Subject: Palletizing robot with a bottle-packing head

Hello,

We run packing lines under contract in breweries. We own the machines and pay for every repair. We need a palletizing robot arm with a packing head that lifts forty full beer bottles and sets them into two crates at once. On other lines the same arm will stack crates with tools of our own. We plan for 1,500 a year.

The arm must carry 240 kg at the tool face, tool included, and reach 3,195 mm from the centre of its column. It must serve a full circle and turn about its column at 90°/s or more. The load always hangs level.

Bottles have a 26 mm crown finish, a 30 mm neck and a 68 mm body, and weigh up to 1 kg. A crate is 400 × 300 mm and holds 5 × 4 bottles, 72 mm apart. The two crates stand end to end, 400 mm between centres. A bottle that stands 15 mm too high must not damage the head. The head must report any bottle still hanging in it before it returns for more.

The robot stands on a concrete floor. Everything fixed to the floor must fit in a 1.35 m square. With head and floor fixings it may weigh 1,600 kg, the limit of our lifting gear. The halls are hosed down daily, so we ask for IP65 throughout. Our tools fit ISO 9409-1, 160 mm circle. Our cabinet supplies 600 V motor power, 24 V and a fieldbus; the hall has air at 6 bar.

Two fitters should be able to change any motor within a shift without taking the arm apart, and we want few kinds of spare part.

We are aiming at 45,000 euros for robot and head, without the cabinet.

Regards,
Head of Equipment

## Design

**What the load asks of each joint**

With the arm stretched out, the payload alone gives:
- wrist: 240 × 9.81 × 0.28 m = 660 N m
- elbow: 240 × 9.81 × 1.50 m = 3,530 N m
- shoulder: 240 × 9.81 × 2.845 m = 6,700 N m

Every kilogram at the tool face costs 15 N m at the elbow and 28 N m at the shoulder. The packing job is lighter: 60 kg of head and 40 kg of bottles.

**1. Keeping the load level: a driven wrist, not rods**

Parallelogram rods could hold the tool face level without a wrist motor. With the load 100 mm off centre and a 200 mm lever they would carry 240 × 9.81 × 0.38 / 0.2 = 4.5 kN, which is easy. But they add a chain of pivots beside the arm that wear in a wet hall, at the operator's cost. I choose five driven axes: column A1, shoulder A2, elbow A3, wrist A5 and flange A6. The controller sets A5 from A2 and A3.

The shoulder sits 350 mm out and 675 mm up, the link arm is 1,350 mm, the arm 1,220 mm, and the flange lies 280 mm beyond the wrist. With the link arm 5° above level, 350 + 1,350 cos 5° + 1,220 + 280 = 3,195 mm.

**2. Taking weight off the shoulder**

With the links' own weight, A2 would hold an estimated 14,000 N m, twice its reducer's 7,000. A counterweight half a metre behind the shoulder would need 9,200 / (9.81 × 0.5) = 1,900 kg, more than the whole mass limit. A pulling cylinder with two gas accumulators does it instead. Bore 60 and rod 32 give 2,023 mm²; at 230 bar that is 46.5 kN. At full reach its lever is 198 mm, so it takes off 9,200 N m and leaves about 4,800. A2 can then use the same motor as A1 and A3, which serves both the price and the spares shelf.

**3. Five drives from two motor frames**

Each axis has a bought two-stage cycloidal reducer whose own bearings carry the joint. Rated torque is the lower of the reducer's rating and motor torque × ratio × 0.8.

| Axis | Motor | Ratio | Rated | Asked |
|---|---|---|---|---|
| A1 | 32 N m | 192 | 3,140 N m | acceleration only |
| A2 | 32 N m | 235 | 6,020 N m | about 4,800 held |
| A3 | 32 N m | 201 | 4,900 N m | about 5,000 held, arm level |
| A5 | 12 N m, long stack | 138 | 1,330 N m | 660 from a centred payload |
| A6 | 12 N m, short stack | 94 | 490 N m | acceleration only |

A5 holds load all the time, so its motor gets a stack 80 mm longer in the same frame. A6 stands upright and holds none, so its short stack has to give 12 N m only for a short time. At 105°/s the A1 motor turns at 105 / 6 × 192 = 3,360 rpm, below its 4,000.

**4. Iron below the elbow, aluminium beyond it**

Base, column and link arm are ductile iron: stiff, and close to the column. Arm and wrist frame are A356, because their weight loads both A3 and A2. All five are cored sand castings. At 1,500 a year patterns pay, and a casting gives oil room, cable way and bosses in one piece; a welded box would need many plates, long seams and stress relief for each robot. Casting asks for draft, 3 mm of stock on machined faces and walls of about 13 mm in the links.

**5. A full circle with a hard stop**

A fixed stop and its dog take up some angle, so they allow less than one turn. Here a dog under the A1 reducer pushes a loose slide along a track in the base, 52 mm to either side, until a buffer meets the track's end. That leaves ±185° for the controller. A2 and A3 have polyurethane buffers on cast lugs.

**6. Holding it to the floor**

Full reach puts about 16 kN m on the base; I allow three times that, 48 kN m. A 1,200 mm square steel plate, 25 mm thick, has four anchors along each edge. Tipping over the opposite edge, each takes 48,000 / (4 × 1.155) = 10.4 kN. There are twelve M20 resin anchors in all. Whether the floor holds them isn't shown: their depth must be worked out from the concrete's grade, which I ask of the buyer. Eight M24 bolts and two pins locate the base, so a replacement goes back to the same place.

**7. Forty bottles by the neck**

Suction on a crown gives 531 mm² × 0.06 MPa = 32 N. A 1 kg bottle at 3 g asks 29 N, which leaves nothing for a wet cap. Claws would mean forty sets of pivots and springs. I use forty cups with rubber membranes that air at 2 bar presses round the neck. A worn membrane comes out from below, after a ring and a nut.

Each cup hangs on a stem that can rise 20 mm over a high bottle. Two extruded beams carry the head and also the air, with one port per cup. Four light beams, one along each row, look for bottles left behind.

**8. Cables and hoses**

Motor and resolver cables and the tool line rise through a 92 mm tube in the hollow A1 reducer. From the column on, tool air and signals run in an outside conduit in hinged clamps, so its wear can be seen from outside. They reach the head through a 60 mm tube in A6. The three large panel connectors are alike, so each has a coding pin in a different corner, and a 600 V plug cannot enter the 24 V socket.

**How the pieces are made**
- Castings: sand-cast, milled, drilled in jigs, painted.
- Spur wheels and pinions: hobbed, case-hardened, ground.
- Counterbalance: turned and milled steel and ductile iron; ground barrel and chromed rod.
- Brackets, connector box and panel: laser-cut, folded where needed. This needs no moulds and keeps the price down.
- Head: sawn extrusion, milled plate, turned stems and nuts. Cups and membranes are moulded, as 60,000 of each a year carry the tools.
- Bought: reducers, motors, bearings, seals, accumulators, connectors, clamps, valves.

**Order of assembly**
1. Anchor the floor plate.
2. Join column, A1 reducer and base on the bench, with the stop slide in its track; bolt them to the plate.
3. Fit the A1 motor, then the A2 reducer and motor.
4. Pin on the counterbalance, uncharged; add the link arm and pin the rod.
5. Add the arm with its A3 drive, then the wrist with both of its drives.
6. Fit clamps, connector box and head; lay the cables.
7. Fill with oil, A1 and A6 through their motors' seats with the motors lifted off; charge the counterbalance; zero the axes.

For service, each motor comes off outward with its gear on the shaft. The brake is inside the motor, so the arm must first be held against falling, and for A2 against the counterbalance's pull too. So A2, A3 and A5 each need a mechanical lock that holds both ways, still to be worked out.

**Check against the brief**
- Reach 3,195 mm: met.
- Payload 240 kg: missed. With the arm level, its worst pose, A3 holds about 5,000 N m against a rated 4,900, so long stops there must be limited. A3 must take A2's reducer, rated 6,020 N m with the same motor; its extra 45 kg bring A2 to about 5,400 N m, and the larger castings it asks for add to that, so whether A2 stays within its own 6,020 must be checked with the weighed parts. A5 holds 660 N m and the wrist's own weight against 1,330; a load off centre can add to that, so the offset it allows must be worked out from the wrist's weighed parts.
- Full circle: met, 370°.
- 90°/s: met by gearing, 105°/s. At full reach the payload alone limits A1 to 7,800 / 2,450 = 3.2 rad/s², so cycle times are to be tested.
- Level load: met while the arm points between 90° up and 135° down. Poses beyond that are barred.
- Forty bottles, two crates: spacing met, 72 mm between bottles and 400 mm between crate centres; grip to be tested.
- Bottle 15 mm high: met, 20 mm.
- Leftover bottles: one beam per row; to be tested.
- Floor square 1.35 m: met, 1.20 m.
- Mass 1,600 kg: to be checked. The model comes to 1,443 kg, or about 1,490 with A3's new reducer; its larger castings, the locks, the sealed box and the oil, which isn't drawn, must share the 110 kg left.
- IP65 throughout: missed. Gear rooms, motors and plugs are sealed to it; the connector box and the hollow links only shed water. The box, with its 600 V contacts, must be sealed to IP65 too; I ask the buyer whether the links, which hold only unbroken cables and hoses, may stay open.
- ISO 9409-1 tool face: met, 160 mm circle with eleven M12 threads and a 12 mm dowel hole.
- 600 V, 24 V, fieldbus and air at 6 bar: met, all enter at the base's panel. The resolver board also needs an RS-422 link to the cabinet, which the brief doesn't list; if the buyer has none, the board must be changed to suit the fieldbus.
- Motor change in a shift: missed until A2, A3 and A5 have their locks; the time it takes is then to be tested. Position is measured at the motor, and the zeroing cartridges have no notches to read, so a changed axis must be zeroed with a tracker. Each cartridge needs a notch in the part that turns past it, and must move to where a probe can reach that notch, so that the fitters can zero with a probe alone.
- Few spares: met for the motors, three kinds in two frames; missed for the reducers, as each axis has its own size. With A3 changed, four sizes remain; I ask the buyer whether that will do.
- 45,000 euros: not costed; bought parts, castings and assembly must be priced before release. The shared motors, the castings and the folded sheet serve it.

Two more points are open: A5 and A6 have no buffers and rely on the controller's limits, so both need hard stops unless the buyer confirms that the cabinet's limits are safety-rated; and the rear A3 buffer lug is estimated at 180 MPa against a yield of 185, so it needs a test before release. Its root must first be thickened until the stress is about half the yield, as usual for castings.

The model that follows has none of this yet. The locks, the sealed box, A3's reducer, the moved cartridges with their notches and the thicker lug hold up its release, as do the hard stops of A5 and A6 if they are needed.

design.py (build123d, millimetres) builds the pieces and their assembly, and ends with product, the parts list, where each made piece names the folder of its shop programs. Its other words: bodies: what moves as one, the first standing still; joins: how the copies of a body hold; joints: a tree, each at 0 in the pose drawn; stops: copies that meet at the end of a range; loops: pins that close a linkage; couples: gears, screws, belts and cables; followers: pushed along until they touch; springs: their two ends; order: each copy with the way it comes from, and how far; show: about six seconds of the product at work; stands: false if it is held, hung or bolted down; mounted: what a wall, door or bench holds; pushed: stays until it is moved on; yearly: how many are made in a year; spec: the ratings, loads, sizes and flows of such a product; drives: what moves each axis; tools: tool points with their payload; harnesses: wires and cables with their ends, holds and runs, cut to length. Part 1 of 5:

FILE: design.py
"""Five-axis palletizing robot, reach 3195 mm, payload 240 kg, with a packing head for forty bottles."""
import math
from bisect import bisect
from collections import namedtuple
from contextlib import contextmanager
from copy import deepcopy
from functools import cache
from itertools import accumulate
from types import SimpleNamespace as Sizes

from build123d import *


# Column, link arm, arm and wrist are drawn from the side: x along the link, y up, z toward the robot's right.
UP, DOWN, FAR, REAR = Rot(-90, 0, 0), Rot(90, 0, 0), Rot(180, 0, 0), Rot(0, -90, 0)

# A place is a Location on a face, with its z out of the metal.
Drilled = namedtuple("Drilled", "place d depth tap tap_depth pitch ream", defaults=(0, 0, 0, 0))
Seat = namedtuple("Seat", "name place d high free fit", defaults=(0, False))  # a milled face, round or (long, wide), cut down from high; free: the hole that is there
PITCH = {3: 0.5, 4: 0.7, 5: 0.8, 6: 1, 8: 1.25, 10: 1.5, 12: 1.75, 16: 2, 20: 2.5, 24: 3}  # ISO 261
CLEAR = {3: 3.4, 4: 4.5, 5: 5.5, 6: 6.6, 8: 9, 10: 11, 12: 13.5, 16: 17.5, 20: 22, 24: 25}  # ISO 273


def polar(r, angle):
    return r * math.cos(math.radians(angle)), r * math.sin(math.radians(angle))


def circle(d, count, start=0, z=0):
    return [Pos(*polar(d / 2, start + 360 * k / count), z) for k in range(count)]


def grid(xs, ys, z=0):
    return [Pos(x, y, z) for x in xs for y in ys]


def both(size):
    return -size, size


def on(frame, places, lift=0):
    return [frame * place * Pos(0, 0, lift) for place in places]


def plain(places, d, depth, ream=0):
    return [Drilled(place, d, depth, ream=ream) for place in places]


def tapped(places, size, depth, drill=0, pitch=0):
    pitch = pitch or PITCH[size]
    return [Drilled(place, round(size - pitch + 0.01, 1), drill or depth + 3 * pitch, size, depth, pitch) for place in places]


# ---------------------------------------------------------------- axes
SHOULDER = (350, 675)  # A2 from A1 and from the mounting face
LINK_LENGTH, ARM_LENGTH = 1350, 1220
FLANGE_AT = (280, -250)  # tool face from A5
POSE = Sizes(a1=-80, a2=-140, a3=108, a6=-6)
LINK_FACE = 130  # output faces of A2 and A3, from the robot's middle plane
WRIST_FACE = 45  # output face of A5
BASE_HIGH = 235  # output face of A1
STOCK = 3  # on cast faces that are machined
TOOLING = 6.6  # holes for the screws that hold a casting on the machine
PRESS, SLIDE = 0.03, 0.02  # interference of bearing seats and of what is also keyed or shut in; play of a keyed pinion on its shaft
BONDED = 0.03  # play of the centre bearings' outer rings in their seats, G7, which retaining compound fills
TIGHT = 0.06  # interference of the cable tubes
SEAT_PLAY = 0.08  # on the seats of the bought drives' h7 spigots: too large for the boring head, they are milled to H9
LEAD_IN = 0.8  # chamfer at the mouth of a seat

# ---------------------------------------------------------------- bought drives, insides
# Two-stage cycloidal reducers: z = 0 is the output face, the motor is on +z. Screws are (size, count, circle).
# kg: case, carrier, input gear, outer and inner ring of a main bearing, crankshaft, disc.
RV1 = Sizes(size="320 hollow", torque=3136, kg=(24.5, 30.5, 1.8, 1.1, 1.6, 1.8, 6.2), od=440, body=370, out=320, bore=104, case=(12, 112), flange=(37, 77), discs=(42, 86), length=118, gears=16,
            case_screws=(12, 16, 410), out_screws=(16, 18, 280), pins=60, pin_circle=330, pin=10, throw=1.8, cam=52, module=2, sun=66, planet=45, hub=120)
RV2 = Sizes(size="700", torque=7000, kg=(22, 42.5, 0.55, 1.2, 1.7, 4.1, 9.5), od=395, body=334, out=290, bore=36, case=(12, 135), flange=(45, 85), discs=(48, 106), length=142, gears=22,
            case_screws=(16, 24, 366), out_screws=(16, 18, 210), pins=52, pin_circle=298, pin=11, throw=2, cam=62, module=2.5, sun=12, planet=54, hub=0)
RV3 = Sizes(size="500", torque=4900, kg=(13.5, 23.5, 0.5, 0.6, 0.95, 1.95, 5.3), od=325, body=275, out=235, bore=31, case=(10, 112), flange=(35, 70), discs=(44, 90), length=118, gears=18,
            case_screws=(12, 24, 300), out_screws=(16, 18, 190), pins=52, pin_circle=242, pin=9, throw=1.6, cam=48, module=2, sun=13, planet=50, hub=0)
RV5 = Sizes(size="160", torque=1600, kg=(6.5, 8.5, 0.25, 0.3, 0.5, 0.65, 1.6), od=238, body=196, out=160, bore=25, case=(8, 85), flange=(25, 52), discs=(34, 66), length=90, gears=12,
            case_screws=(10, 16, 217), out_screws=(12, 12, 118), pins=40, pin_circle=166, pin=8, throw=1.4, cam=34, module=1.5, sun=14, planet=48, hub=0)
RV6 = Sizes(size="50 hollow", torque=490, kg=(4.1, 4.8, 0.5, 0.19, 0.28, 0.15, 0.9), od=222, body=184, out=150, bore=68, case=(6, 64), flange=(15, 35), discs=(26, 48), length=68, gears=8,
            case_screws=(8, 12, 204), out_screws=(10, 6, 124), pins=52, pin_circle=158, pin=6, throw=1, cam=22, module=1, sun=78, planet=33, hub=80)
SPIGOT = 5  # depth of the recess that centres a reducer's output

# Servomotors: z = 0 is the flange face, the shaft points to -z. Flanges to IEC 60072, FF215 and FF130; keys to DIN 6885.
BIG = Sizes(size="190", name="AC servomotor 190, 6.3 kW, 32 N m, 4000 rpm, 600 V, 16 A, 24 V brake, resolver, winding thermistor", kg=30, more_kg={}, torque=32, flange=190, plate=16, pilot=180, screws=(12, 4, 215), body=172, corner=190,
            length=320, stator=(160, 96, 65, 165), shield=200, shaft=(32, 58), key=(10, 3.3), end_screw=10, bearing=(35, 72, 17), brake=(148, 50), resolver=(62, 20), sockets=(240, 288), plug=23)
SMALL = Sizes(size="115", name="AC servomotor 115, 2.8 kW, 12 N m, 4000 rpm, 600 V, 7 A, 24 V brake, resolver, winding thermistor", kg=9, more_kg={}, torque=12, flange=115, plate=12, pilot=95, screws=(8, 4, 130), body=106, corner=114,
              length=215, stator=(98, 58, 46, 116), shield=135, shaft=(19, 40), key=(6, 2.8), end_screw=6, bearing=(20, 47, 14), brake=(87, 32), resolver=(37, 14), sockets=(166, 198), plug=17)
LONGER = 80  # A5 holds the payload all the time, so its motor has a longer stack in the same frame
LONG = Sizes(**vars(SMALL) | dict(size="115 long", name=SMALL.name.replace("115", "115, long stack"), more_kg=dict(stator=2.8, rotor=1.6, housing=0.6), length=SMALL.length + LONGER,
                                  stator=(*SMALL.stator[:3], SMALL.stator[3] + LONGER), shield=SMALL.shield + LONGER, sockets=tuple(z + LONGER for z in SMALL.sockets)))
PILOT = 4  # height of a motor's pilot
CORD, CORD_ROOM = 3, 2.4  # O-rings on the reducers' output faces and under the motors' pilots, squeezed by a fifth
BORE_RING = 50  # outside of the one round a solid reducer's bore

# Spur stages between the upright motors and the hollow reducers
STAGE1 = Sizes(module=2.5, pinion=24, wheel=110, width=22, angle=120, seat=212, bearing=(120, 150, 16), seal=(100, 120, 12), tube=92, well=72)
STAGE6 = Sizes(module=1.5, pinion=26, wheel=106, width=14, angle=90, seat=150, bearing=(80, 100, 10), seal=(65, 85, 10), tube=60, well=48)
BACKLASH = 0.08  # off each wheel's teeth


def gears_top(rv):
    return rv.length + 2 + rv.gears


def wheel_z(rv):
    return gears_top(rv) + 5


def bearing_z(rv, stage):
    return wheel_z(rv) + stage.width + 6


def motor_place(rv, motor, stage=None):
    if stage:
        return Rot(0, 0, stage.angle) * Pos(stage.module * (stage.pinion + stage.wheel) / 2, 0, stage.seat)
    return Pos(0, 0, gears_top(rv) + 6 + motor.shaft[1])


def bolts(screws, z=0):
    return circle(screws[2], screws[1], 180 / screws[1], z)


# Each reducer in the link that holds its case, and in the link that its output is screwed to
CASE1, OUT1 = Pos(0, BASE_HIGH) * UP, Pos(0, 0, BASE_HIGH)
CASE2, OUT2 = Pos(*SHOULDER, LINK_FACE) * FAR, Pos(0, 0, LINK_FACE) * FAR
CASE3, OUT3 = Pos(0, 0, LINK_FACE) * FAR, Pos(LINK_LENGTH, 0, LINK_FACE) * FAR
CASE5, OUT5 = Pos(0, 0, WRIST_FACE) * FAR, Pos(ARM_LENGTH, 0, WRIST_FACE) * FAR
TOOL = Sizes(d=200, thick=20, register=100, register_deep=8, circle=160, dowel=12)  # ISO 9409-1-160-11-M12
CASE6, OUT6 = Pos(FLANGE_AT[0], FLANGE_AT[1] + TOOL.thick) * UP, Pos(0, 0, TOOL.thick) * Rot(0, 0, 15)

# ---------------------------------------------------------------- floor plate and base
PLATE = Sizes(side=1200, thick=25, corner=20, turn=45, anchor=555, anchor_step=230)
ANCHOR_STUD = 50  # above the concrete
FOOT = Sizes(d=770, thick=27, lobe_wide=230, lobe_reach=495, lobe_corner=40, bolt_at=450, bolt_apart=60, pin=20)
DIAMOND = Sizes(long=50, shank=24, head=19.9, land=2.5, across=12)  # the second locating pin bears only across the line between the two
BASE_CONE = [(355, -STOCK), (350, 45, 30), (232, 190, 60), (196, 212, 10), (192, BASE_HIGH + SPIGOT + STOCK)]
BASE_ROOM = [(338, -40), (340, 0), (336, 40), (221, 181), (176, 197), (52, 197), (52, BASE_HIGH + 30)]
BASE_WINDOW = Sizes(wide=140, high=92, corner=28, at=(288, 122), lean=51)
BASE_RIB = Sizes(apart=100, thick=14, outline=[(160, 20), (410, 20), (395, 55), (190, 205), (160, 205)])
TOWER = Sizes(rear=-362, front=-256, wide=270, high=325, way=(210, 154), way_z=143)  # the cable way to the connector box
HUB_WALL = 35  # under the heads of the M16 output screws
# Trailing stop of A1: a dog under the reducer's flange pushes a slide along a cast track, until one of the slide's buffers meets the track's end.
# The slide rests in the track, and the flange above it shuts it in
TRACK = Sizes(x=-229, floor=205, long=220, wide=44, draft=2, deck=262, drain=8)  # in the deck before the tower
TRAILER = Sizes(long=64, wide=40, high=70, shoulder=45, tooth=24, buffer=19)
STOP_DOG = Sizes(thick=20, floor=7, counterbore=20, side=[(-14, 54, 4), (11, 54, 8), (19, 17, 11), (48, 13, 2)])  # x from the line of its screws

# ---------------------------------------------------------------- column
COLUMN_ROWS = [(-542, 552, 690, -74, 90, 3.5, 0), (-410, 558, 698, -86, 95, 4, 0), (-340, 544, 698, -92, 96, 4, 0), (-260, 452, 698, -100, 96, 4, 0), (-190, 388, 696, -118, 96, 4, 0),
               (-60, 360, 702, -165, 94, 4, 0),
               (60, 360, 760, -190, 78, 4, 0), (160, 376, 834, -200, 54, 4.5, 0), (260, 420, 880, -200, 44, 5, 0), (564, 461, 889, -196, 42, 5, 0)]
COLUMN_ENDS = dict(start=(70, "z"), end=(214, "z"))
COLUMN_SEAMS = (-400, 480)
COLUMN_WALL = 13
COLUMN_RING = [(0, 302), (232, 309), (232, 340), (231, 368), (226, 390), (212, 406), (188, 418), (150, 426), (80, 433), (0, 436)]
COLUMN_BOWL = 360  # round the A2 motor
COLUMN_WELL = 290  # round the A1 motor
COLUMN_HOLE = (-338, 100)  # core opening on top: x, diameter
SNOUT = Pos(-350, 486) * REAR  # where the hoses leave
SNOUT_ROWS = [(-350, 426, 550, -104, 104, 6, 0), (-290, 420, 575, -101, 101, 5, 0), (-140, 400, 620, -76, 76, 3.5, 0)]
SNOUT_WAY = (164, 66)
STOP2 = Sizes(r=222, angles=(-1.5, 146.5), ways=(-1, 1), z=72, lug=84)  # buffer faces of A2
GAUGE2 = Pos(*SHOULDER) * Rot(0, 0, 48) * Pos(230, 0, 45)

# ---------------------------------------------------------------- link arm
LINK_MID = 225
LINK_ROWS = [(-166, -12, 12, 205, 240, 5), (-160, -46, 46, 165, 256, 5), (-140, -92, 92, 142, 268, 5), (-100, -136, 150, 136, 276, 5), (-40, -170, 240, 135, 286, 5), (26, -184, 276, 135, 304, 5),
             (110, -180, 254, 135, 330, (4, 5)), (210, -161, 216, 135, 332, (3.2, 4)), (450, -132, 188, 135, 324, (2.6, 3.5)), (700, -120, 160, 135, 318, (2.4, 3.2)),
             (950, -125, 140, 135, 316, (2.4, 3.2)), (1150, -138, 143, 136, 312, (3, 4)), (1512, -162, 162, 138, 288, 5)]
LINK_ENDS = dict(end=(162, "z"))
LINK_SEAMS = (-50, 1400)
LINK_WALL = 13
SCOOP = Sizes(x=-52, d=364, z=234)  # the shoulder's hub lies back from the outer wall
SHOULDER_POCKET, ELBOW_POCKET = 242, 223
CAP = Sizes(d=322, high=17, wall=3, edge=14, holder=Pos(46, 10) * Rot(0, 0, -20), screw=Pos(-70, 0))
DOG = Sizes(long=40, wide=40, z2=66, z3=99)  # meet the buffers
DOG_RIB = [(95, 20, 36, 4), (145, 25, 220, 6)]  # braces the long dog of A2 both ways, clear of the column's lugs: z, thick, wide, corner
CABLE_MOUTH = Sizes(x=(60, 180), wide=110, z=(170, 308), corner=40)  # the cable set goes in here; the wall round the shoulder's hub runs on above it as an arch

# ---------------------------------------------------------------- arm
ARM_MID = 66
ARM_ROWS = [(-190, -190, 190, -68, 90, 5), (150, -192, 182, -68, 90, 4.5), (275, -128, 166, -66, 92, 3.6), (430, -108, 153, -58, 106, 3), (700, -86, 140, -40, 128, 2.8),
            (900, -84, 139, -22, 137, 2.8), (1030, -88, 141, 14, 140, 3), (1120, -108, 144, 42, 141, 3.5), (1355, -128, 146, 45, 141, 4)]
ARM_ENDS = dict(start=(190, "z"), end=(135, "z"))
ARM_SEAMS = (-146, 250, 1090, 1290)
ARM_WALL, ARM_HUB_WALL = 13, 30
HUB_WASHER = (13, 20, 2)  # ISO 7092, between the A5 output screws and the aluminium
GAUGE5 = Pos(1338, -30, 116)  # in the lug at the tip
GAUGE3 = Rot(0, 0, 128) * Pos(206, 0, 84)
WRIST_POCKET, WRIST_COVER = 142, Sizes(d=154, thick=3, z=138)
ARM_DRAIN = Pos(1210, -95, 112)
STOP3 = Sizes(r=226, angles=(-16, 171), ways=(1, -1), z=112, lug=76)  # buffer faces of A3
REAR_LUG = Sizes(corner=8, plan=[(-58, 0), (18, 0), (12, -46), (-84, -78)])  # from the foot of its buffer, x outward

# ---------------------------------------------------------------- wrist
WRIST_ROWS = [(-133, -152, 133, -102, 30, 5, 0), (70, -182, 112, -102, 32, 4.5, 0), (130, -186, 35, -102, 40, 4, 0), (190, -185, -56, -100, 68, 3.5, 0), (270, -180, -92, -96, 92, 3.5, 0)]
WRIST_ENDS = dict(start=(133, "z"))
WRIST_WALL, WRIST_CORE_HOLE = 13, Pos(112, -106, -70)
WRIST_BARREL = [(0, -228), (117, -224), (117, -186), (117, -150), (116, -118), (111, -98), (100, -86), (80, -81), (40, -79), (0, -78)]
WRIST_COLLAR = [(0, -237), (119.5, -233), (119.5, -200), (113, -188), (0, -188)]
WRIST_BULGES = [(72, -106), (38, -164)]  # under the A6 motor and round its pinion: radius, lower edge
GAUGE6, GAUGE1 = Pos(300, -166, 119), Pos(40, 345, 234)

# ---------------------------------------------------------------- counterbalance
PIVOT = (-472, 620)  # on the column
LEVER = polar(210, 83)  # on the link arm
BALANCER_Z = 185
EYE_BEARING = (40, 68, 38)  # full-complement roller bearing SL04 5008, with C4 clearance since both its rings are pressed
LUG_THICK, PIN_GRIP = 64, 69
PIVOT_FACE = Pos(*PIVOT, BALANCER_Z - EYE_BEARING[2] / 2)
LUG_INSIDE = Pos(*LEVER, BALANCER_Z + EYE_BEARING[2] / 2) * FAR
LUG_OUTSIDE = Pos(*LEVER, BALANCER_Z + EYE_BEARING[2] / 2 + LUG_THICK)

# ---------------------------------------------------------------- hoses and small fittings
HOSE = Sizes(tool=80, arm=64, motor=40, arch=28, small=20, air=15)  # outside diameters that the holders grip
HOLDER = Sizes(wall=7, wide=30, foot=8, screw=15)
LINK_HOLDERS = [Pos(218, 50, 335) * Rot(0, 0, 7), Pos(1118, 12, 316) * Rot(0, 0, 8)]
ARM_HOLDERS = [(Pos(545, 58, 120), HOSE.arm), (Pos(985, 56, 142) * Rot(0, 0, -11), HOSE.tool)]  # a holder, and a wear strip
ELBOW_PAD, COLUMN_PAD, WRIST_PAD, SERVICE_PAD = Pos(335, 18, 102) * Rot(0, 0, -10), Pos(-165, 358, 200), Pos(224, -158, 132), Pos(408, -142, 44)
WRIST_CLAMP = Pos(0, 94, -105) * FAR
PORT = Sizes(way=64, d=98, thick=11, screws=(5, 4, 82))  # cable entries on the left side
COLUMN_PORT, ARM_PORTS = Pos(-305, 600, -102) * FAR, [Pos(430, 22, -64) * FAR, Pos(850, 26, -34) * FAR]
BUFFER = Sizes(d=36, high=26, stud=(10, 16), lean=2)
OUTLET = Sizes(wide=204, high=104, thick=25, tool=-48, motor=48, screws=((2, 84), both(42)))
BRACKET = Sizes(thick=6, radius=8)
COLUMN_BRACKET = Sizes(wide=84, line=[(-22, 0), (48, 0), (48, 250)], tool=Pos(-21, 48, 178) * UP, motor=Pos(22, 48, 87) * UP * Rot(0, 0, -20))
ELBOW_BRACKET = Sizes(wide=88, line=[(-60, 0), (105, 0), (105, 256)], tool=Pos(0, 105, 195) * UP * Rot(0, 0, 35), motor=Pos(16, 105, 76) * UP)
RAMP = Sizes(wide=104, thick=4, foot=34, high=90, slope=35, long=60)  # leads the cable set out of the link arm
WRIST_BRACKET = Sizes(outline=[(-40, -16, 12), (40, -16, 12), (40, 114, 12), (-10, 114, 12), (-40, 44, 12)], holder=Pos(14, 54, BRACKET.thick) * Rot(0, 0, -21))
SERVICE_BRACKET = Sizes(outline=[(-14, -34, 8), (18, -34, 8), (56, 46, 8), (184, 46, 8), (184, 74, 8), (100, 74, 8), (100, 160, 8), (-14, 160, 8)],
                        holder=Pos(142, 60, BRACKET.thick) * Rot(0, 0, 90), unit=Pos(48, 142, BRACKET.thick))
SERVICE = Sizes(wide=122, high=120, deep=80, screws=grid(both(35), [0]), inlet=Pos(40, -60, 60) * DOWN, outlet=Pos(-26, -60, 18) * DOWN, bowl=(-6, 56, 42, 100))

# ---------------------------------------------------------------- connector box
BOX = Sizes(thick=3, radius=3, wide=400, bottom=38, deep=108, lean=13, lip=26, panel=298, floor=140)
PANEL = Location(Plane((TOWER.rear - BOX.deep, 0, TOWER.high), x_dir=(0, -1, 0), z_dir=(-math.cos(math.radians(BOX.lean)), 0, math.sin(math.radians(BOX.lean)))))
PANEL_SCREWS = grid(both(BOX.wide / 2 - 17), (-24, -147, -270))
HOUSING = Sizes(flange=(45, 113), body=(43, 93), high=29, cut=(35, 82), screws=grid(both(16), both(51.5)))  # heavy-duty connector, size 16 B
HOUSINGS = grid((17, 66, -140), [-118])  # motors A1 and A2, motors A3 to A6, tool
CODING = Sizes(d=4, high=10, stud=(3, 6), corners=grid(both(13.5), both(37.5), 14))  # each insert has a pin in another corner, and its plug in the other three
DATA_SOCKET, AIR_SOCKET, BLANKS = Pos(-47, -110), Pos(-47, -54), [Pos(110, -92), Pos(152, -92), Pos(152, -42)]
BOARD = Sizes(long=190, wide=84, thick=1.6, stand=10, screws=grid((-89, 0, 89), both(36)),
              channels={"A6": -68, "A5": -34, "A3": 0, "A2": 34, "A1": 68}, plug_row=22, cabinet=(78, -16))
EARTH_STUDS = [Pos(-92, -40, BOX.thick) * FAR, Pos(140, -170)]  # inward for the lead to the base, outward for the cabinet's earth conductor
CLINCH = {4: (5.4, 7.9, 2), 5: (6.4, 8.7, 2), 6: (8.7, 11, 4)}  # self-clinching nuts: hole, body, height
BOARD_AT = Pos(0, -234, BOX.thick - BOARD.stand) * Rot(0, 180, 0)
SADDLE = Sizes(wide=164, thick=4, top=74, long=150, holders=[Pos(-266, -44), Pos(-232, 0), Pos(-266, 44)])

# ---------------------------------------------------------------- counterbalance: z runs from the pivot along the rod, x up
CYLINDER = Sizes(bore=60, mouth=62, d=90, rod=32, thread=24, cap=(72, 90), spigot=8, head=(408, 458), head_size=(260, 90), flange=10, screws=(8, 8, 75), passage=428, port=110, gauge=62)
HEAD_RELIEF = Sizes(x=100, z=440)  # the manifold's ends are cut back, clear of link arm and column while the rear buffer gives
VEE = Sizes(deep=8, side=5)  # for the weld between the barrel and its end
EYE = Sizes(thick=36, rear=(122, 72), rod=(96, 70), neck=44, grip=28)  # diameter and length of neck
PISTON = Sizes(long=28, nose=(40, 10), seal=(50, 8), ring_seat=25, behind=512)  # the nose enters the gland while the front buffer gives; behind: from the rod's eye to its rear face
ACCUMULATOR = Sizes(d=124, long=158, neck=26)
BELLOWS = Sizes(d=72, root=46, folds=16, skin=1, wall=2, cuff=50, stretch=0.97)  # skin: of the folds; wall: of the cuffs

# ---------------------------------------------------------------- packing head: z = 0 is the tool face
CUP_PITCH, CRATE_PITCH = 72, 400  # two crates of 5 x 4 bottles
CUP_X = [side * CRATE_PITCH / 2 + k * CUP_PITCH for side in both(1) for k in range(-2, 3)]
CUP_Y = [(k - 1.5) * CUP_PITCH for k in range(4)]
ADAPTER = Sizes(d=252, thick=40, hub=8, bore=62, screws=grid(both(55), both(100)))
BEAM = Sizes(long=1030, wide=60, high=50, y=86, channel=(14, -33), bore=14.5, row=-14)
POST = Sizes(d=32, long=150, x=(-392, 0, 392), stud=(12, 20))
CUP_PLATE = Sizes(long=816, wide=356, thick=25, top=-ADAPTER.thick - BEAM.high - POST.long)
GUIDE = Sizes(d=40, flange=46, long=55, bush=32, wall=3, barb=0.3)
STEM = Sizes(guided=16, d=20, long=148, lift=20, bore=8, thread=(14, 1.5, 20))
CUP = Sizes(d=56, high=84, wall=3, top=4.5, thread=(58, 1.5, 8), mouth=64, over_all=100, neck=34)  # takes a 26 mm crown finish
MEMBRANE = Sizes(wall=2.5, rim=3, squeezed=2.4, top=-28)
CUP_NUT = Sizes(d=24, head=(31, 6), port=-23)
CENTRING = Sizes(at=[(-92, -164), (308, -164), (92, 164), (-308, 164)], rod=(16, 118), stud=(10, 24), tip=(24, 140))  # the tips slide down the outside of the 300 wide crates
LEG = Sizes(x=486, wide=56, long=560, thick=8, hole=14, holes=9, pitch=33, bar=30)
TERMINAL = Sizes(x=-236, wide=194, high=148, deep=76, wall=2.5)
VALVE, SWITCH = Sizes(x=195, size=(76, 62, 40)), Sizes(x=340, size=(76, 52, 36))
G8 = (9.73, 0.907)  # G1/8, ISO 228

# ================================================================ machined faces and holes of the castings
MOTOR1, MOTOR6 = CASE1 * motor_place(RV1, BIG, STAGE1), CASE6 * motor_place(RV6, SMALL, STAGE6)
MOTOR2, MOTOR3, MOTOR5 = CASE2 * motor_place(RV2, BIG), CASE3 * motor_place(RV3, BIG), CASE5 * motor_place(RV5, LONG)


def screw_length(size, grip):
    """The next length of the row in fives that gives about 1.5 diameters of thread."""
    return 5 * math.ceil((grip + 1.5 * size) / 5)


def blind(places, size, grip):
    """Tapped holes for screws that pass through grip."""
    return tapped(places, size, screw_length(size, grip) - grip + 2 * PITCH[size])


def room_floor(rv, motor):
    return motor_place(rv, motor).position.Z - 2 * motor.plate - 2


def feet(place, hose):
    """The two screws of a hose holder."""
    return on(place, grid([0], both(hose / 2 + HOLDER.screw)))


def pad_seat(name, place, long, wide):
    return Seat(name, place, (long + 6, wide + 6), STOCK + 0.5)


def case_seats(axis, case, rv, skirt=0):
    face = Seat(f"{axis} reducer face", case * Pos(0, 0, rv.flange[1]), rv.od + (3 if skirt else 28), skirt or STOCK + 4, rv.body - 8)
    return [face, Seat(f"{axis} reducer spigot", case * Pos(0, 0, rv.case[1] + 1), rv.body + SEAT_PLAY, rv.case[1] + 1 - rv.flange[1], rv.body - 14, True)]


def flipped(seats):
    return [seat._replace(place=seat.place * FAR) for seat in seats]


def out_seats(axis, out, rv, rim, bore=0):
    return [Seat(f"{axis} output rim", out * Pos(0, 0, SPIGOT), rim, STOCK + 0.5, bore), Seat(f"{axis} output spigot", out, rv.out + SEAT_PLAY, SPIGOT, bore, True),
            *[Seat(f"{axis} O-ring", out * Pos(0, 0, -CORD_ROOM), BORE_RING, CORD_ROOM + SPIGOT + STOCK + 0.5)] * (not bore)]


def head_seats(axis, out, rv, wall):
    return [Seat(f"{axis} screw seat", place * FAR, 1.5 * rv.out_screws[0] + 4, STOCK + 1) for place in on(out, bolts(rv.out_screws, -wall))]


def motor_seats(axis, place, motor, face, well, deep, high=STOCK + 0.5):
    return [Seat(f"{axis} motor face", place, face, high), Seat(f"{axis} motor pilot", place * Pos(0, 0, -PILOT - CORD_ROOM), motor.pilot + SEAT_PLAY, PILOT + CORD_ROOM, 0, True),
            Seat(f"{axis} pinion hole", place * Pos(0, 0, -deep), well, deep - PILOT - CORD_ROOM)]


def centre_seats(axis, case, rv, stage):
    """Seats of the centre gear's bearing and of the cable tube's seal."""
    z, (bore, d, wide) = bearing_z(rv, stage) + stage.bearing[2], stage.seal
    return flipped([Seat(f"{axis} centre bearing", case * Pos(0, 0, z), stage.bearing[1] + BONDED, stage.bearing[2] + 0.5, bore + 6, True),
                    Seat(f"{axis} bearing relief", case * Pos(0, 0, z + 2), stage.bearing[1] - 7, 2, bore + 6),
                    Seat(f"{axis} tube seal", case * Pos(0, 0, z + 3 + wide), d, wide + 1, bore + 6, True)])


def housing_holes(case, rv, place, motor):
    grip = rv.flange[1] - rv.flange[0]
    short = [hole._replace(depth=hole.tap_depth + 1.6 * hole.pitch) for hole in blind(on(place, bolts(motor.screws)), motor.screws[0], motor.plate)]  # the oil room lies behind these
    return blind([p * FAR for p in on(case, bolts(rv.case_screws, rv.flange[1]))], rv.case_screws[0], grip) + short


def out_holes(out, rv, wall):
    return plain(on(out, bolts(rv.out_screws)), CLEAR[rv.out_screws[0]], wall + 1)


def buffers(centre, stop):
    rise = BUFFER.d / 2 * math.tan(math.radians(BUFFER.lean))
    return [centre * Rot(0, 0, angle) * Pos(stop.r, way * (BUFFER.high - rise), stop.z) * Rot(way * (90 - BUFFER.lean), 0, 0) for angle, way in zip(stop.angles, stop.ways)]


def port_features(places):
    seats = [Seat("cable entry", place, PORT.d + 12, STOCK + 0.5, PORT.way) for place in places]
    return seats, blind([p for place in places for p in on(place, bolts(PORT.screws))], PORT.screws[0], PORT.thick)


def oil_holes(places, deep):
    return tapped(places, 16, 15, deep, 1.5)  # ISO 9974-1 ports, M16 x 1.5


def tooling_holes(*spots):
    """Through both walls at (x, y, underside, top): they hold the casting on the machine's plate, and drain it later."""
    return plain([place for x, y, low, high in spots for place in (Pos(x, y, high), Pos(x, y, low) * FAR)], TOOLING, 30)


def gauge_holes(*places):
    return tapped(places, 8, 8, 10, 1)


FOOT_BOLTS = [Rot(0, 0, 45 + 90 * k) * Pos(FOOT.bolt_at, y, FOOT.thick) for k in range(4) for y in both(FOOT.bolt_apart)]
FOOT_PINS = circle(2 * FOOT.bolt_at, 2, 45)
TOWER_FACE = Pos(TOWER.rear, 0, 0) * REAR  # x up
BOX_SCREWS = on(TOWER_FACE, grid((100, 270), both(120)))
SADDLE_SCREWS = on(TOWER_FACE, grid([50], both(60)))
BASE_EARTH = TOWER_FACE * Pos(256, 0)
LID_SCREWS = grid((TOWER.rear + 24, TOWER.front - 24), both(112), TOWER.high)
TUBE_RECESS = (20, 5 + CORD_ROOM)  # wider than the tube, deep; the reducer shuts the tube's flange in
BASE_SEATS = [Seat("mounting face", FAR, 2 * FOOT.lobe_reach + 20, STOCK + 0.5, 2 * BASE_ROOM[0][0]), *head_seats("A1", OUT1, RV1, HUB_WALL), *out_seats("A1", OUT1, RV1, 394, 104),
              Seat("cable tube", OUT1 * Pos(0, 0, -TUBE_RECESS[1]), STAGE1.seal[0] + TUBE_RECESS[0], TUBE_RECESS[1], 104, True),
              *[Seat("bolt seat", place, 50, STOCK + 0.5) for place in FOOT_BOLTS],
              pad_seat("lid face", Pos((TOWER.rear + TOWER.front) / 2, 0, TOWER.high), TOWER.front - TOWER.rear + 8, TOWER.wide + 10)]
BASE_TOOLING = plain(circle(180, 4, 45, BASE_CONE[-1][1]), TOOLING, 50)
TRACK_FLOOR = Pos(TRACK.x, 0, TRACK.floor) * Rot(0, 0, 90)  # x along the track, y away from A1
TRACK_DRAIN = plain([TRACK_FLOOR * Pos(-TRACK.deck / 2 - 2, 0, TRACK.drain / 4) * REAR], TRACK.drain, (TRACK.deck - TRACK.long) / 2 + TRACK.drain)
BASE_HOLES = [*TRACK_DRAIN, *out_holes(OUT1, RV1, HUB_WALL), *plain(FOOT_BOLTS, CLEAR[24], FOOT.thick + 1), *plain([p * FAR for p in FOOT_PINS], FOOT.pin - 0.5, FOOT.thick + 6, FOOT.pin),
              *blind([*BOX_SCREWS, *LID_SCREWS, BASE_EARTH], 6, 3), *blind(SADDLE_SCREWS, 6, 7)]

OIL1, OIL2 = [Pos(100, 372, 212)], on(MOTOR2, grid([0], both(112)))
CLAMP_SCREWS = on(SNOUT, grid(*OUTLET.screws))
COLUMN_PAD_SCREWS = on(COLUMN_PAD, grid(both(24), [0]))
PIN_FLOOR = PIVOT_FACE * Pos(0, 0, -PIN_GRIP - 1)
COLUMN_SEATS = [*flipped(case_seats("A1", CASE1, RV1) + case_seats("A2", CASE2, RV2, STOCK + 0.5)), *centre_seats("A1", CASE1, RV1, STAGE1),
                *motor_seats("A1", MOTOR1, BIG, 250, STAGE1.well, STAGE1.seat - gears_top(RV1) + 2), *motor_seats("A2", MOTOR2, BIG, 262, 54, 2 * BIG.plate + 4),
                Seat("balancer boss", PIVOT_FACE, 92, STOCK + 0.5), Seat("balancer pin", PIN_FLOOR, EYE_BEARING[0], PIN_GRIP + 1, 0, True),
                pad_seat("hose bracket", COLUMN_PAD, 84, 44), *[Seat("gauge seat", place, 32, STOCK + 0.5) for place in (GAUGE1, GAUGE2)], *port_features([COLUMN_PORT])[0],
                Seat("oil plug", OIL1[0], 36, STOCK + 0.5)]
COLUMN_HOLES = [*housing_holes(CASE1, RV1, MOTOR1, BIG), *housing_holes(CASE2, RV2, MOTOR2, BIG), *blind(COLUMN_PAD_SCREWS, 10, 6), *blind(CLAMP_SCREWS, 6, OUTLET.thick),
                *tapped([PIN_FLOOR], 10, 16, 26), *port_features([COLUMN_PORT])[1], *oil_holes(OIL2, 38), *oil_holes(OIL1, 76), *gauge_holes(GAUGE1, GAUGE2), *tapped(buffers(Pos(*SHOULDER), STOP2), BUFFER.stud[0], BUFFER.stud[1] + 3)]

CAP_HOLDER = CAP.holder * Pos(0, 0, SCOOP.z + CAP.high)  # its two screws hold the cap too
CAP_POSTS = on(Pos(), [*feet(CAP_HOLDER, HOSE.motor), CAP.screw * Pos(0, 0, SCOOP.z + CAP.high)], -CAP.wall)
RAMP_FOOT = Pos(LINK_LENGTH + 40, 0, LINK_FACE + HUB_WALL)
RAMP_SCREWS = on(RAMP_FOOT, grid([0], both(20)))
LINK_SEATS = [*out_seats("A2", OUT2, RV2, RV2.out + 26), *out_seats("A3", OUT3, RV3, RV3.out + 26), *head_seats("A2", OUT2, RV2, HUB_WALL),
              *head_seats("A3", OUT3, RV3, HUB_WALL), Seat("cable ramp", RAMP_FOOT * Pos(-40, 0), 156, STOCK + 0.5),
              Seat("lug, inside", LUG_INSIDE, 80, STOCK + 0.5), Seat("lug, outside", LUG_OUTSIDE, 58, 44), Seat("balancer pin", LUG_OUTSIDE * Pos(0, 0, -LUG_THICK - 1), EYE_BEARING[0], LUG_THICK + 1, 0, True),
              *[pad_seat("hose holder", place, 36, HOSE.tool + 52) for place in LINK_HOLDERS], *[Seat("cap post", place, 28, STOCK + 0.5) for place in CAP_POSTS]]
LINK_HOLES = [*out_holes(OUT2, RV2, HUB_WALL), *out_holes(OUT3, RV3, HUB_WALL), *blind([p for place in LINK_HOLDERS for p in feet(place, HOSE.tool)] + CAP_POSTS + RAMP_SCREWS, 6, HOLDER.foot)]

OIL3 = on(MOTOR3, grid(both(112), [0]))
ELBOW_PAD_SCREWS = on(ELBOW_PAD, grid([0], both(46)))
ARM_PADS, ARM_HOLDER_SCREWS = [*ARM_HOLDERS, (ELBOW_PAD, HOSE.arm)], [p for place, hose in ARM_HOLDERS for p in feet(place, hose)]
COVER_SEAT = Pos(ARM_LENGTH, 0, WRIST_COVER.z)
ARM_SEATS = [*flipped(case_seats("A3", CASE3, RV3, 33)), *motor_seats("A3", MOTOR3, BIG, 278, 54, 2 * BIG.plate + 4), *out_seats("A5", OUT5, RV5, RV5.out + 32),
             *head_seats("A5", OUT5, RV5, ARM_HUB_WALL), Seat("cover seat", COVER_SEAT, WRIST_COVER.d + 1, STOCK + 2), *[pad_seat("hose holder", place, 34, hose + 54) for place, hose in ARM_PADS],
             *port_features(ARM_PORTS)[0], Seat("gauge seat", GAUGE3, 26, STOCK + 0.5), Seat("gauge seat", GAUGE5, 24, 28), Seat("lifting thread", ARM_DRAIN, 30, 30)]
ARM_TOOLING = tooling_holes((262, 98, -66, 92), (262, -68, -66, 92), (1026, 30, 12, 140))
ARM_HOLES = [*housing_holes(CASE3, RV3, MOTOR3, BIG), *out_holes(OUT5, RV5, ARM_HUB_WALL), *tapped(ARM_HOLDER_SCREWS, 6, 14, 34), *blind([COVER_SEAT], 6, 3),
             *tapped(ELBOW_PAD_SCREWS, 8, 17, 28), *port_features(ARM_PORTS)[1], *oil_holes(OIL3, 38), *gauge_holes(GAUGE3, GAUGE5), *tapped([ARM_DRAIN], 16, 24),
             *tapped(buffers(Pos(), STOP3), BUFFER.stud[0], BUFFER.stud[1] + 3)]

OIL5, OIL6 = on(MOTOR5, grid(both(74), [0])), [Pos(FLANGE_AT[0], -134, -140) * FAR]
WRIST_PAD_SCREWS, SERVICE_PAD_SCREWS = on(WRIST_PAD, grid(both(25), [0])), on(SERVICE_PAD, grid([0], both(20)))
WRIST_SEATS = [*flipped(case_seats("A5", CASE5, RV5, 46) + case_seats("A6", CASE6, RV6, 40)), *centre_seats("A6", CASE6, RV6, STAGE6), *motor_seats("A5", MOTOR5, LONG, 272, 40, 2 * LONG.plate + 4),
               *motor_seats("A6", MOTOR6, SMALL, 154, STAGE6.well, STAGE6.seat - gears_top(RV6) - 1, 8), pad_seat("hose bracket", WRIST_PAD, 78, 30),
               Seat("service bracket", SERVICE_PAD * Pos(2, 0), (36, 100), STOCK + 0.5), Seat("gauge seat", GAUGE6, 30, STOCK + 0.5), Seat("oil plug", OIL6[0], 36, STOCK + 0.5)]
WRIST_HOLES = [*housing_holes(CASE5, RV5, MOTOR5, LONG), *housing_holes(CASE6, RV6, MOTOR6, SMALL), *blind(WRIST_PAD_SCREWS + SERVICE_PAD_SCREWS, 8, 6), *blind(feet(WRIST_CLAMP, HOSE.small), 6, HOLDER.foot),
               *oil_holes(OIL5, 30), *oil_holes(OIL6, 22), *gauge_holes(GAUGE6),
               *plain(on(WRIST_PAD, feet(WRIST_BRACKET.holder, HOSE.arm)[:1], -BRACKET.thick), 8, 3)]  # room for the tip of the holder's screw

BASE = Pos(0, 0, PLATE.thick) * Rot(0, 0, -POSE.a1)
COLUMN = Pos(0, 0, PLATE.thick) * DOWN
LINK = COLUMN * Pos(*SHOULDER) * Rot(0, 0, -POSE.a2)
ARM = LINK * Pos(LINK_LENGTH, 0) * Rot(0, 0, -POSE.a3)
WRIST = ARM * Pos(ARM_LENGTH, 0) * Rot(0, 0, POSE.a2 + POSE.a3)
HEAD = WRIST * Pos(*FLANGE_AT) * UP * Rot(0, 0, POSE.a6)


# ================================================================ modelling aids
def section(x, y0, y1, z0, z1, n, mid, slope, side):
    """The outline across X at x: y0 to y1 wide at height mid, z0 to z1 high. n: 2 an ellipse, 3 full, 6 nearly square; (above, below) if they differ. Both halves lean in from mid by slope, the draft."""
    y, half, edges = (y0 + y1) / 2, (y1 - y0) / 2, []
    for high, power in zip((z1 - mid, z0 - mid), n if isinstance(n, tuple) else (n, n)):
        if abs(high) < 1e-6:
            edges.append(Edge.make_line((x, y1, mid), (x, y0, mid)))
            continue
        lean = min(slope * abs(high), 0.6 * half)
        turns = [k * math.pi / 400 for k in range(401)]
        rise = [abs(math.sin(t)) ** (2 / power) if 0 < k < 400 else 0 for k, t in enumerate(turns)]
        fine = [Vector(x, y + (half - lean * r) * math.copysign(abs(math.cos(t)) ** (2 / power), math.cos(t)), mid + high * r) for t, r in zip(turns, rise)]
        run = [0, *accumulate((b - a).length for a, b in zip(fine, fine[1:]))]
        spots = [(bisect(run, s := run[-1] * k / 12) - 1, s) for k in range(1, 12)]
        points = [fine[0], *(fine[i] + (fine[i + 1] - fine[i]) * ((s - run[i]) / (run[i + 1] - run[i])) for i, s in spots), fine[-1]]
        ways = [Vector(0, -lean, way * high).normalized() * (run[-1] / 12) for way in (1, -1)]
        edges.append(Edge.make_spline(points, ways, parameters=list(range(13)), scale=False))
    return Wire([edges[side < 0], Edge.make_line((x, y0, mid), (x, y1, mid))] if side else edges)


def rounded(s, depth, how):
    """Rows that close the end s over depth: a "dome", a barrel about "y" or "z" (which narrows at its tip, for draft), or "flat" with an edge of that radius."""
    x, y0, y1, z0, z1, n, mid = s
    y, out = (y0 + y1) / 2, []
    for f in (0.12, 0.2, 0.3, 0.4, 0.5, 0.6, 0.7, 0.8, 0.87, 0.93, 0.97, 0.99, 1):
        fy, fz = {"dome": (f, f), "y": (1, f), "z": (f, 1 - (1 - f) ** 4 * 1.3), "flat": (1, 1)}[how]
        edge = abs(depth) * (1 - f) * (how == "flat")
        out.append((x + depth * (1 - math.sqrt(1 - f * f)), y + (y0 - y) * fy + edge, y + (y1 - y) * fy - edge, mid + (z0 - mid) * fz + edge, mid + (z1 - mid) * fz - edge, n, mid))
    return out


def even(rows):
    """Rows at even steps, on curves that pass through the given ones and never overshoot them: a loft through uneven sections bulges."""
    flat = [(*r[:5], *(r[5] if isinstance(r[5], tuple) else (r[5], r[5])), r[6]) for r in rows]
    steps = [math.hypot(b[0] - a[0], max(abs(v - u) for u, v in zip(a[1:5], b[1:5]))) for a, b in zip(flat, flat[1:])]
    rates = [[(v - u) / h for u, v in zip(a, b)] for a, b, h in zip(flat, flat[1:], steps)]
    slopes = [rates[0], *([2 * p * q / (p + q) if p * q > 0 else 0 for p, q in zip(a, b)] for a, b in zip(rates, rates[1:])), rates[-1]]
    out, count = [], min(max(round(sum(steps) / 15), 20), 40)
    for i in range(count):
        s, k = i * sum(steps) / (count - 1), 0
        while k < len(steps) - 1 and s > steps[k]:
            s, k = s - steps[k], k + 1
        t, h = s / steps[k], steps[k]
        r = [(1 + 2 * t) * (1 - t) ** 2 * a + t * (1 - t) ** 2 * h * p + t * t * (3 - 2 * t) * b + t * t * (t - 1) * h * q for a, b, p, q in zip(flat[k], flat[k + 1], slopes[k], slopes[k + 1])]
        out.append((*r[:5], (r[5], r[6]), r[7]))
    return out


def laid(rows, wall, start, end, past):
    rows = [(*r[:5], r[5] if len(r) > 5 else 2.5, r[6] if len(r) > 6 else (r[3] + r[4]) / 2) for r in rows]
    if wall:
        slope = lambda k, i: (rows[min(k + 1, len(rows) - 1)][i] - rows[max(k - 1, 0)][i]) / (rows[min(k + 1, len(rows) - 1)][0] - rows[max(k - 1, 0)][0])
        rows = [(r[0], *(r[i] + wall * math.hypot(1, slope(k, i)) * (1 if i % 2 else -1) for i in range(1, 5)), *r[5:]) for k, r in enumerate(rows)]
    for way, how in ((1, start), (-1, end)):
        first, rest = (rows[0], rows[1:]) if way > 0 else (rows[-1], rows[-2::-1])
        first = (first[0] + way * (wall if how else -past * bool(wall)), *first[1:])
        rows = ((rounded(first, way * max(how[0] - wall, 1), how[1]) if how else [first]) + rest)[::way]
    return even(rows)


def body(rows, wall=0.0, start=None, end=None, side=0, past=1.0, draft=1.5, join=Solid.make_loft):
    """A smooth solid along X through rows (x, y0, y1, z0, z1, n, mid); n and mid may be left off; mid = z0 (a flat bottom) is for solid bodies with square or dome ends only.
    start, end: (depth, "dome", "y", "z" or "flat") closes that end inside the first or last x, round or with an edge radius, and the next row lies further in than depth; None cuts it square and leaves it open.
    With wall: the room inside, which runs past an open end. side: 1 or -1 gives only what lies above or below mid; a room then reaches 1 past it, so that a half shell is the one less the other."""
    rows = [(*r[:6], r[6] - side * bool(wall)) for r in laid(rows, wall, start, end, past)]
    near = [(rows[max(k - 1, 0)], rows[min(k + 1, len(rows) - 1)]) for k in range(len(rows))]
    steep = [min(math.hypot(1, max(abs(b[1] - a[1]), abs(b[2] - a[2])) / (b[0] - a[0])), 4) for a, b in near]
    return join([section(*r, math.tan(math.radians(draft)) * s, side) for r, s in zip(rows, steep)])


def seamed(solid, *xs):
    """The same solid with its faces parted at these x, so that hubs and shank are faces of their own."""
    seams, faces = [Plane.YZ.offset(x) for x in xs], []
    for before, after in zip([None, *seams], [*seams, None]):
        part = deepcopy(solid)
        part = part.split(before, Keep.TOP) if before else part
        part = part.split(after, Keep.BOTTOM) if after else part
        faces += [f for f in part.faces() if f.geom_type != GeomType.PLANE or not any(seam.contains(f.center(), 0.01) for seam in seams)]
    return Solid(Shell(faces))


def outline(points, plane=Plane.XY):
    """A sketch through points; a third number rounds that corner."""
    with BuildSketch(plane) as sketch:
        with BuildLine():
            Polyline(*[p[:2] for p in points], close=True)
        make_face()
        for x, y, r in (p for p in points if len(p) > 2):
            fillet(sketch.vertices().sort_by_distance((x, y))[0], r)
    return sketch.sketch


def half(points):
    """The half section (r, z) of a round piece."""
    return outline(points, Plane.XZ)


def band(bore, d, z0, z1):
    return half([(bore / 2, z0), (d / 2, z0), (d / 2, z1), (bore / 2, z1)])


def spun(points, place=Pos()):
    with BuildPart() as form:
        revolve(half(points), Axis.Z)
    return place * form.part


def domed(points, place):
    """The same with a straight foot and one smooth face above it."""
    with BuildPart() as form:
        with BuildSketch(Plane.XZ):
            with BuildLine():
                Polyline(points[-1], *points[:2])
                Spline(*points[1:])
            make_face()
        revolve(axis=Axis.Z)
    return place * form.part


def blend(form, shapes, radius):
    """Adds shapes to the casting that is being built, with a fillet at their root."""
    add(shapes)
    fillet(form.edges(Select.NEW), radius)


def rod(d, z0, z1, place=Pos()):
    return place * Solid.make_cylinder(d / 2, z1 - z0, Plane.XY.offset(z0))


def boss(place, d, deep, draft=2):
    """A cone that is d across at place and widens below it: a cast boss or, turned over, a cast pocket."""
    return place * Solid.make_cone(d / 2 + deep * math.tan(math.radians(draft)), d / 2, deep, Plane.XY.offset(-deep))


def pad(place, long, wide, deep, corner=10, draft=3):
    """The same with a rounded rectangle."""
    grow = deep * math.tan(math.radians(draft))
    with BuildPart() as form:
        with BuildSketch():
            RectangleRounded(long, wide, corner)
        with BuildSketch(Plane.XY.offset(-deep)):
            RectangleRounded(long + 2 * grow, wide + 2 * grow, corner + grow)
        loft(ruled=True)
    return place * form.part


def raw(place):
    """A machined face as it is cast."""
    return place * Pos(0, 0, STOCK)


def drills(holes):
    """What drills, taps and reamers take out."""
    tools = []
    for h in holes:
        r = (h.ream or h.d) / 2
        mouth = [(h.tap / 2, 0.5), (h.tap / 2, -h.tap_depth), (r, -h.tap_depth)] if h.tap else [(r, 0.5)]
        points = [(0, 0.5), *mouth, (r, -h.depth), (0, -h.depth - 0.6 * r)]
        tools.append(h.place * Solid.revolve(Face(Wire.make_polygon([(x, 0, z) for x, z in points])), 360, Axis.Z))
    return tools


def machine(seats, holes):
    """Mills the seats and drills the holes of the casting that is being built."""
    for seat in seats:
        if isinstance(seat.d, tuple):
            add(seat.place * Pos(-seat.d[0] / 2, -seat.d[1] / 2) * Solid.make_box(*seat.d, seat.high), mode=Mode.SUBTRACT)
        elif seat.fit:
            r = seat.d / 2
            add(spun([(0, 0), (r, 0), (r, seat.high - LEAD_IN), (r + LEAD_IN, seat.high), (0, seat.high)], seat.place), mode=Mode.SUBTRACT)
        else:
            add(rod(seat.d, 0, seat.high, seat.place), mode=Mode.SUBTRACT)
    add(drills(holes), mode=Mode.SUBTRACT)


def teeth(module, count, z=0, backlash=BACKLASH, addendum=1.0):
    """A 20 degree involute wheel with a tooth on +x."""
    pitch = module * count / 2
    base, root, tip = pitch * math.cos(math.radians(20)), pitch - 1.25 * module, pitch + addendum * module
    involute = lambda r: math.tan(a := math.acos(min(base / r, 1))) - a
    flank = lambda r: math.degrees((math.pi * module / 2 - backlash) / (2 * pitch) + involute(pitch) - involute(r))
    start = max(base, root)
    radii, edges = (start, (start + tip) / 2, tip), []
    for k in range(count):
        a = 360 * k / count
        for side in both(1):
            edges.append(Edge.make_three_point_arc(*[polar(r, a + side * flank(r)) for r in radii]))
            if base > root:
                edges.append(Edge.make_line(polar(root, a + side * flank(start)), polar(start, a + side * flank(start))))
        edges.append(Edge.make_three_point_arc(polar(tip, a - flank(tip)), polar(tip, a), polar(tip, a + flank(tip))))
        edges.append(Edge.make_line(polar(root, a + flank(start)), polar(root, a + 360 / count - flank(start))))
    return Pos(0, 0, z) * Face(Wire(edges))

def strip(line, thick, radius, plane):
    """The section of a bent strip: line runs along one of its faces, and the metal lies to the left."""
    ways = [(Vector(b) - Vector(a)).normalized() for a, b in zip(line, line[1:])]
    near, far = [], []
    for point, a, b in zip(line, [ways[0], *ways], [*ways, ways[-1]]):
        other = Vector(point) + Vector(-a.Y - b.Y, a.X + b.X) * thick / (1 + a.dot(b))
        left, bent = a.cross(b).Z > 0, a.dot(b) < 0.9999
        near.append((*point, radius + thick * left)[:2 + bent])
        far.append((other.X, other.Y, radius + thick * (not left))[:2 + bent])
    return outline(near + far[::-1], plane)


def round_piece(profile, holes=()):
    """A piece revolved from its half section, and drilled."""
    with BuildPart() as piece:
        revolve(half(profile), Axis.Z)
        if holes:
            add(drills(holes), mode=Mode.SUBTRACT)
    return piece.part


def sleeve(bore, d, z0, z1, edge=0.5):
    """The half section of a ring with its edges broken."""
    a, b = bore / 2, d / 2
    return [(a + edge, z1), (b - edge, z1), (b, z1 - edge), (b, z0 + edge), (b - edge, z0), (a + edge, z0), (a, z0 + edge), (a, z1 - edge)]


def keyway(bore, key, z0, z1):
    return Pos(0, -key[0] / 2, z0) * Solid.make_box(bore / 2 + key[1], key[0], z1 - z0)


def hexagon(flats, z0, z1):
    return Solid.extrude(outline([polar(flats / math.sqrt(3), 60 * k) for k in range(6)], Plane.XY.offset(z0)).face(), (0, 0, z1 - z0))


# ================================================================ castings
def oil_room(rv, floor, mouth, skirt=False, belly=0):
    """The cast hollow behind a reducer, from the open side at mouth to its floor. Past the case screws it widens by belly."""
    r, seat = rv.body / 2 - STOCK, rv.flange[1] - STOCK
    lip = [(rv.od / 2 - 3.5, mouth), (rv.od / 2 - 1, seat)] if skirt else [(r - 2, mouth)]
    wall = [(r - 1, rv.case[1] + 4), (r + belly, rv.case[1] + 11), (r + belly - 1, floor - 14), (r + belly - 15, floor)] if belly else [(r - 4, floor - 5), (r - 9, floor)]
    return [(0, mouth - 6), *lip, (r, seat), *wall, (0, floor)]


@cache
def base_form():
    with BuildPart() as form:
        with BuildSketch(Plane.XY.offset(-STOCK)) as foot:
            Circle(FOOT.d / 2)
            for angle in both(45):
                RectangleRounded(2 * FOOT.lobe_reach, FOOT.lobe_wide, FOOT.lobe_corner, rotation=angle)
            fillet([v for v in foot.vertices() if abs(math.hypot(v.X, v.Y) - FOOT.d / 2) < 0.1 and abs(v.Y) > 1], FOOT.lobe_corner)
        extrude(amount=FOOT.thick + 2 * STOCK, taper=3)
        revolve(half([(0, -STOCK), *BASE_CONE, (0, BASE_CONE[-1][1])]), Axis.Z)
        top = BASE_RIB.outline[-1][1]
        for y in both(BASE_RIB.apart):
            blade = pad(Pos(290, y, top), 250, BASE_RIB.thick, top - 20, corner=4, draft=1.5)
            rib = blade & Solid.extrude(outline(BASE_RIB.outline, Plane.XZ.offset(-200)).face(), (0, -400, 0))
            add([Rot(0, 0, 45 + 90 * k) * rib for k in range(4)])
        tower = pad(Pos((TOWER.rear - 6 + TOWER.front) / 2, 0, TOWER.high + STOCK), TOWER.front - TOWER.rear + 6, TOWER.wide, TOWER.high - 15, corner=14, draft=1.2)
        add(tower.split(Plane.YZ.offset(TOWER.rear)))  # the core forms this face
        deck = BASE_CONE[-1][1]
        add(pad(Pos(TOWER.front + 20, 0, deck), 130, TRACK.deck, 190, draft=2))
        add(pad(TRACK_FLOOR * FAR, TRACK.long, TRACK.wide, deck - TRACK.floor + 1, corner=5, draft=TRACK.draft), mode=Mode.SUBTRACT)
    return form.part


@cache
def base_room():
    with BuildPart() as room:
        revolve(half([(0, BASE_ROOM[0][1]), *BASE_ROOM, (0, BASE_ROOM[-1][1])]), Axis.Z)
        w = BASE_WINDOW
        add([pad(Rot(0, 0, 45 + 90 * k) * Pos(w.at[0], 0, w.at[1]) * Rot(0, w.lean, 0) * Pos(0, 0, 4), w.high, w.wide, 50, w.corner, draft=1) for k in range(4)])
        add(pad(Pos(TOWER.rear - 14, 0, TOWER.way_z) * REAR, TOWER.way[1], TOWER.way[0], 104, corner=25, draft=1))
        add(pad(Pos(TOWER.front - 30, 0, 118) * REAR, 132, TOWER.way[0] - 4, 130, corner=25, draft=1))
        add(pad(Pos((TOWER.rear + TOWER.front) / 2 + 2, 0, TOWER.high - 22), 68, TOWER.way[0] - 10, 110, draft=1))
    return room.part


def make_base():
    with BuildPart() as base:
        add(base_form())
        add(base_room(), mode=Mode.SUBTRACT)
        machine(BASE_SEATS, BASE_TOOLING + BASE_HOLES)
    return base.part


def port_way(place):
    return boss(place * Pos(0, 0, 40), PORT.way - 2, 85, draft=1.2)


def stop_lugs(centre, stop, mid):
    """A lug behind each of a joint's two buffers."""
    high = stop.z + BUFFER.d / 2
    return [pad(centre * Rot(0, 0, angle) * Pos(stop.r - 20, way * (BUFFER.high + 18), high), stop.lug, 36, high - mid, corner=8, draft=BUFFER.lean) for angle, way in zip(stop.angles, stop.ways)]


def lug_backs(lugs, deep):
    """The halves of lugs that lie beyond the parting."""
    return [Solid.extrude_taper(lug.faces().sort_by(Axis.Z)[0], (0, 0, -deep), 8) for lug in lugs]


def shelf(x, z, r, y0, y1):
    """The bulge on the left side that an upright motor stands on."""
    plan = outline([(x - r - 16, 0), (x - r, z - r, r - 6), (x + r, z - r, r - 6), (x + r + 16, 0)], Plane.XZ.offset(-y1 - 20))
    with BuildPart() as form:
        extrude(plan, y1 - y0 + 40, dir=(0, -1, 0))
        add(pad(Pos(x, (y0 + y1) / 2, z - r - 1) * FAR, 2 * r + 80, y1 - y0, r - z + 1, draft=1.2), mode=Mode.INTERSECT)
        fillet([e for e in form.faces().sort_by(Axis.Y)[0].edges() if e.center().Z < -1], 14)
    return form.part


def column_trunk():
    with BuildPart() as trunk:
        add(body(COLUMN_ROWS, **COLUMN_ENDS))
        blend(trunk, boss(raw(PIVOT_FACE), 84, 120, draft=5), 10)
        blend(trunk, domed(COLUMN_RING, UP * Rot(0, 0, -60)), 14)
    return seamed(trunk.solid(), *COLUMN_SEAMS)


def column_form(trunk, **how):
    shoulder = Pos(*SHOULDER)
    with BuildPart() as form:
        add(trunk)
        add(body(SNOUT_ROWS, **how))
        cheek = LINK_FACE - RV2.flange[1] + STOCK
        add(boss(shoulder * Pos(0, 0, cheek), RV2.od + 12, cheek - 2, draft=6))
        x, y, z = MOTOR1.position
        add(shelf(x, z, 132, y - 46, y + STOCK))
        add(pad(raw(COLUMN_PAD), 84, 44, 190, corner=16, draft=2))
        add([boss(raw(COLUMN_PORT), PORT.d + 4, 40, draft=12), boss(raw(GAUGE1), 26, 20, draft=15), boss(raw(OIL1[0]), 30, 30, draft=10)])
        lugs = stop_lugs(shoulder, STOP2, 0) + [pad(raw(GAUGE2) * Pos(-16, 0), 76, 44, cheek, corner=20)]
        add(lugs + lug_backs(lugs, 50))
        add(boss(shoulder * Pos(0, 0, cheek - 0.5) * FAR, RV2.od + 4, 60), mode=Mode.SUBTRACT)
        add(spun([(0, STOCK), (COLUMN_BOWL / 2 - 8, STOCK), (COLUMN_BOWL / 2 + 1, STOCK + 9), (COLUMN_BOWL / 2 + 14, 140), (0, 140)], MOTOR2), mode=Mode.SUBTRACT)
        add(boss(PIVOT_FACE * Pos(0, 0, -52) * FAR, 30, 60), mode=Mode.SUBTRACT)
    return form.part


def column_openings():
    return [spun([(0, 640), (COLUMN_HOLE[1] / 2, 640), (COLUMN_HOLE[1] / 2, 740), (0, 743)], Pos(COLUMN_HOLE[0], 0) * UP), port_way(COLUMN_PORT), spun(oil_room(RV1, bearing_z(RV1, STAGE1), 30, belly=18), CASE1)]


@cache
def column_rooms(**how):
    """The hollow body with the A1 oil room and the well of the A1 motor; the A2 oil room."""
    with BuildPart() as room:
        add(seamed(body(COLUMN_ROWS, COLUMN_WALL, **COLUMN_ENDS, **how), *COLUMN_SEAMS))
        split(bisect_by=Plane((SHOULDER[0] - 90, SHOULDER[1], 0), z_dir=(-8, -1, 0)))
        add(rod(RV2.od + 10, -300, 300, Pos(*SHOULDER)), mode=Mode.SUBTRACT)
        add(rod(COLUMN_WELL + 2 * COLUMN_WALL, -100, 600, MOTOR1), mode=Mode.SUBTRACT)
        add([rod(900, 0, STAGE1.seat - 20, CASE1), rod(190, 0, STAGE1.seat - 6, CASE1)], mode=Mode.SUBTRACT)
        add(rod(PORT.d, -24, 20, COLUMN_PORT), mode=Mode.SUBTRACT)
        add(pad(SNOUT * Pos(0, 0, 10), *SNOUT_WAY, 130, corner=32, draft=0.2))
        add(column_openings())
        add(rod(STAGE1.seal[0] + 8, 100, STAGE1.seat + 150, CASE1))
        add(rod(COLUMN_WELL, STOCK, 340, MOTOR1))
    return room.part, spun(oil_room(RV2, room_floor(RV2, BIG), 30, belly=22), CASE2)


def make_column():
    with BuildPart() as column:
        add(column_form(column_trunk()))
        for room in column_rooms():
            add(room, mode=Mode.SUBTRACT)
        machine(COLUMN_SEATS, COLUMN_HOLES)
    return column.part


def scoop(wall=0):
    return boss(Pos(SCOOP.x, 0, SCOOP.z - wall) * FAR, SCOOP.d + 2 * wall, 140, draft=3)


def relief(wall=0):
    """The swing of the counterbalance's rod, on the link arm's inner side."""
    swing = [(-260, 380), (290, 380), (290, 306 - wall), (44, 160 - wall, 50), (-260, 95 - wall)]
    return Solid.extrude_taper(outline(swing, Plane.XY.offset(LINK_MID - STOCK + wall)).face(), (0, 0, -130), -1.5)


def dog_rib():
    with BuildPart() as rib:
        for z, thick, wide, corner in DOG_RIB:
            with BuildSketch(Plane.XY.offset(z)):
                RectangleRounded(thick, wide, corner)
        loft(ruled=True)
    return Pos(STOP2.r, 0) * rib.part
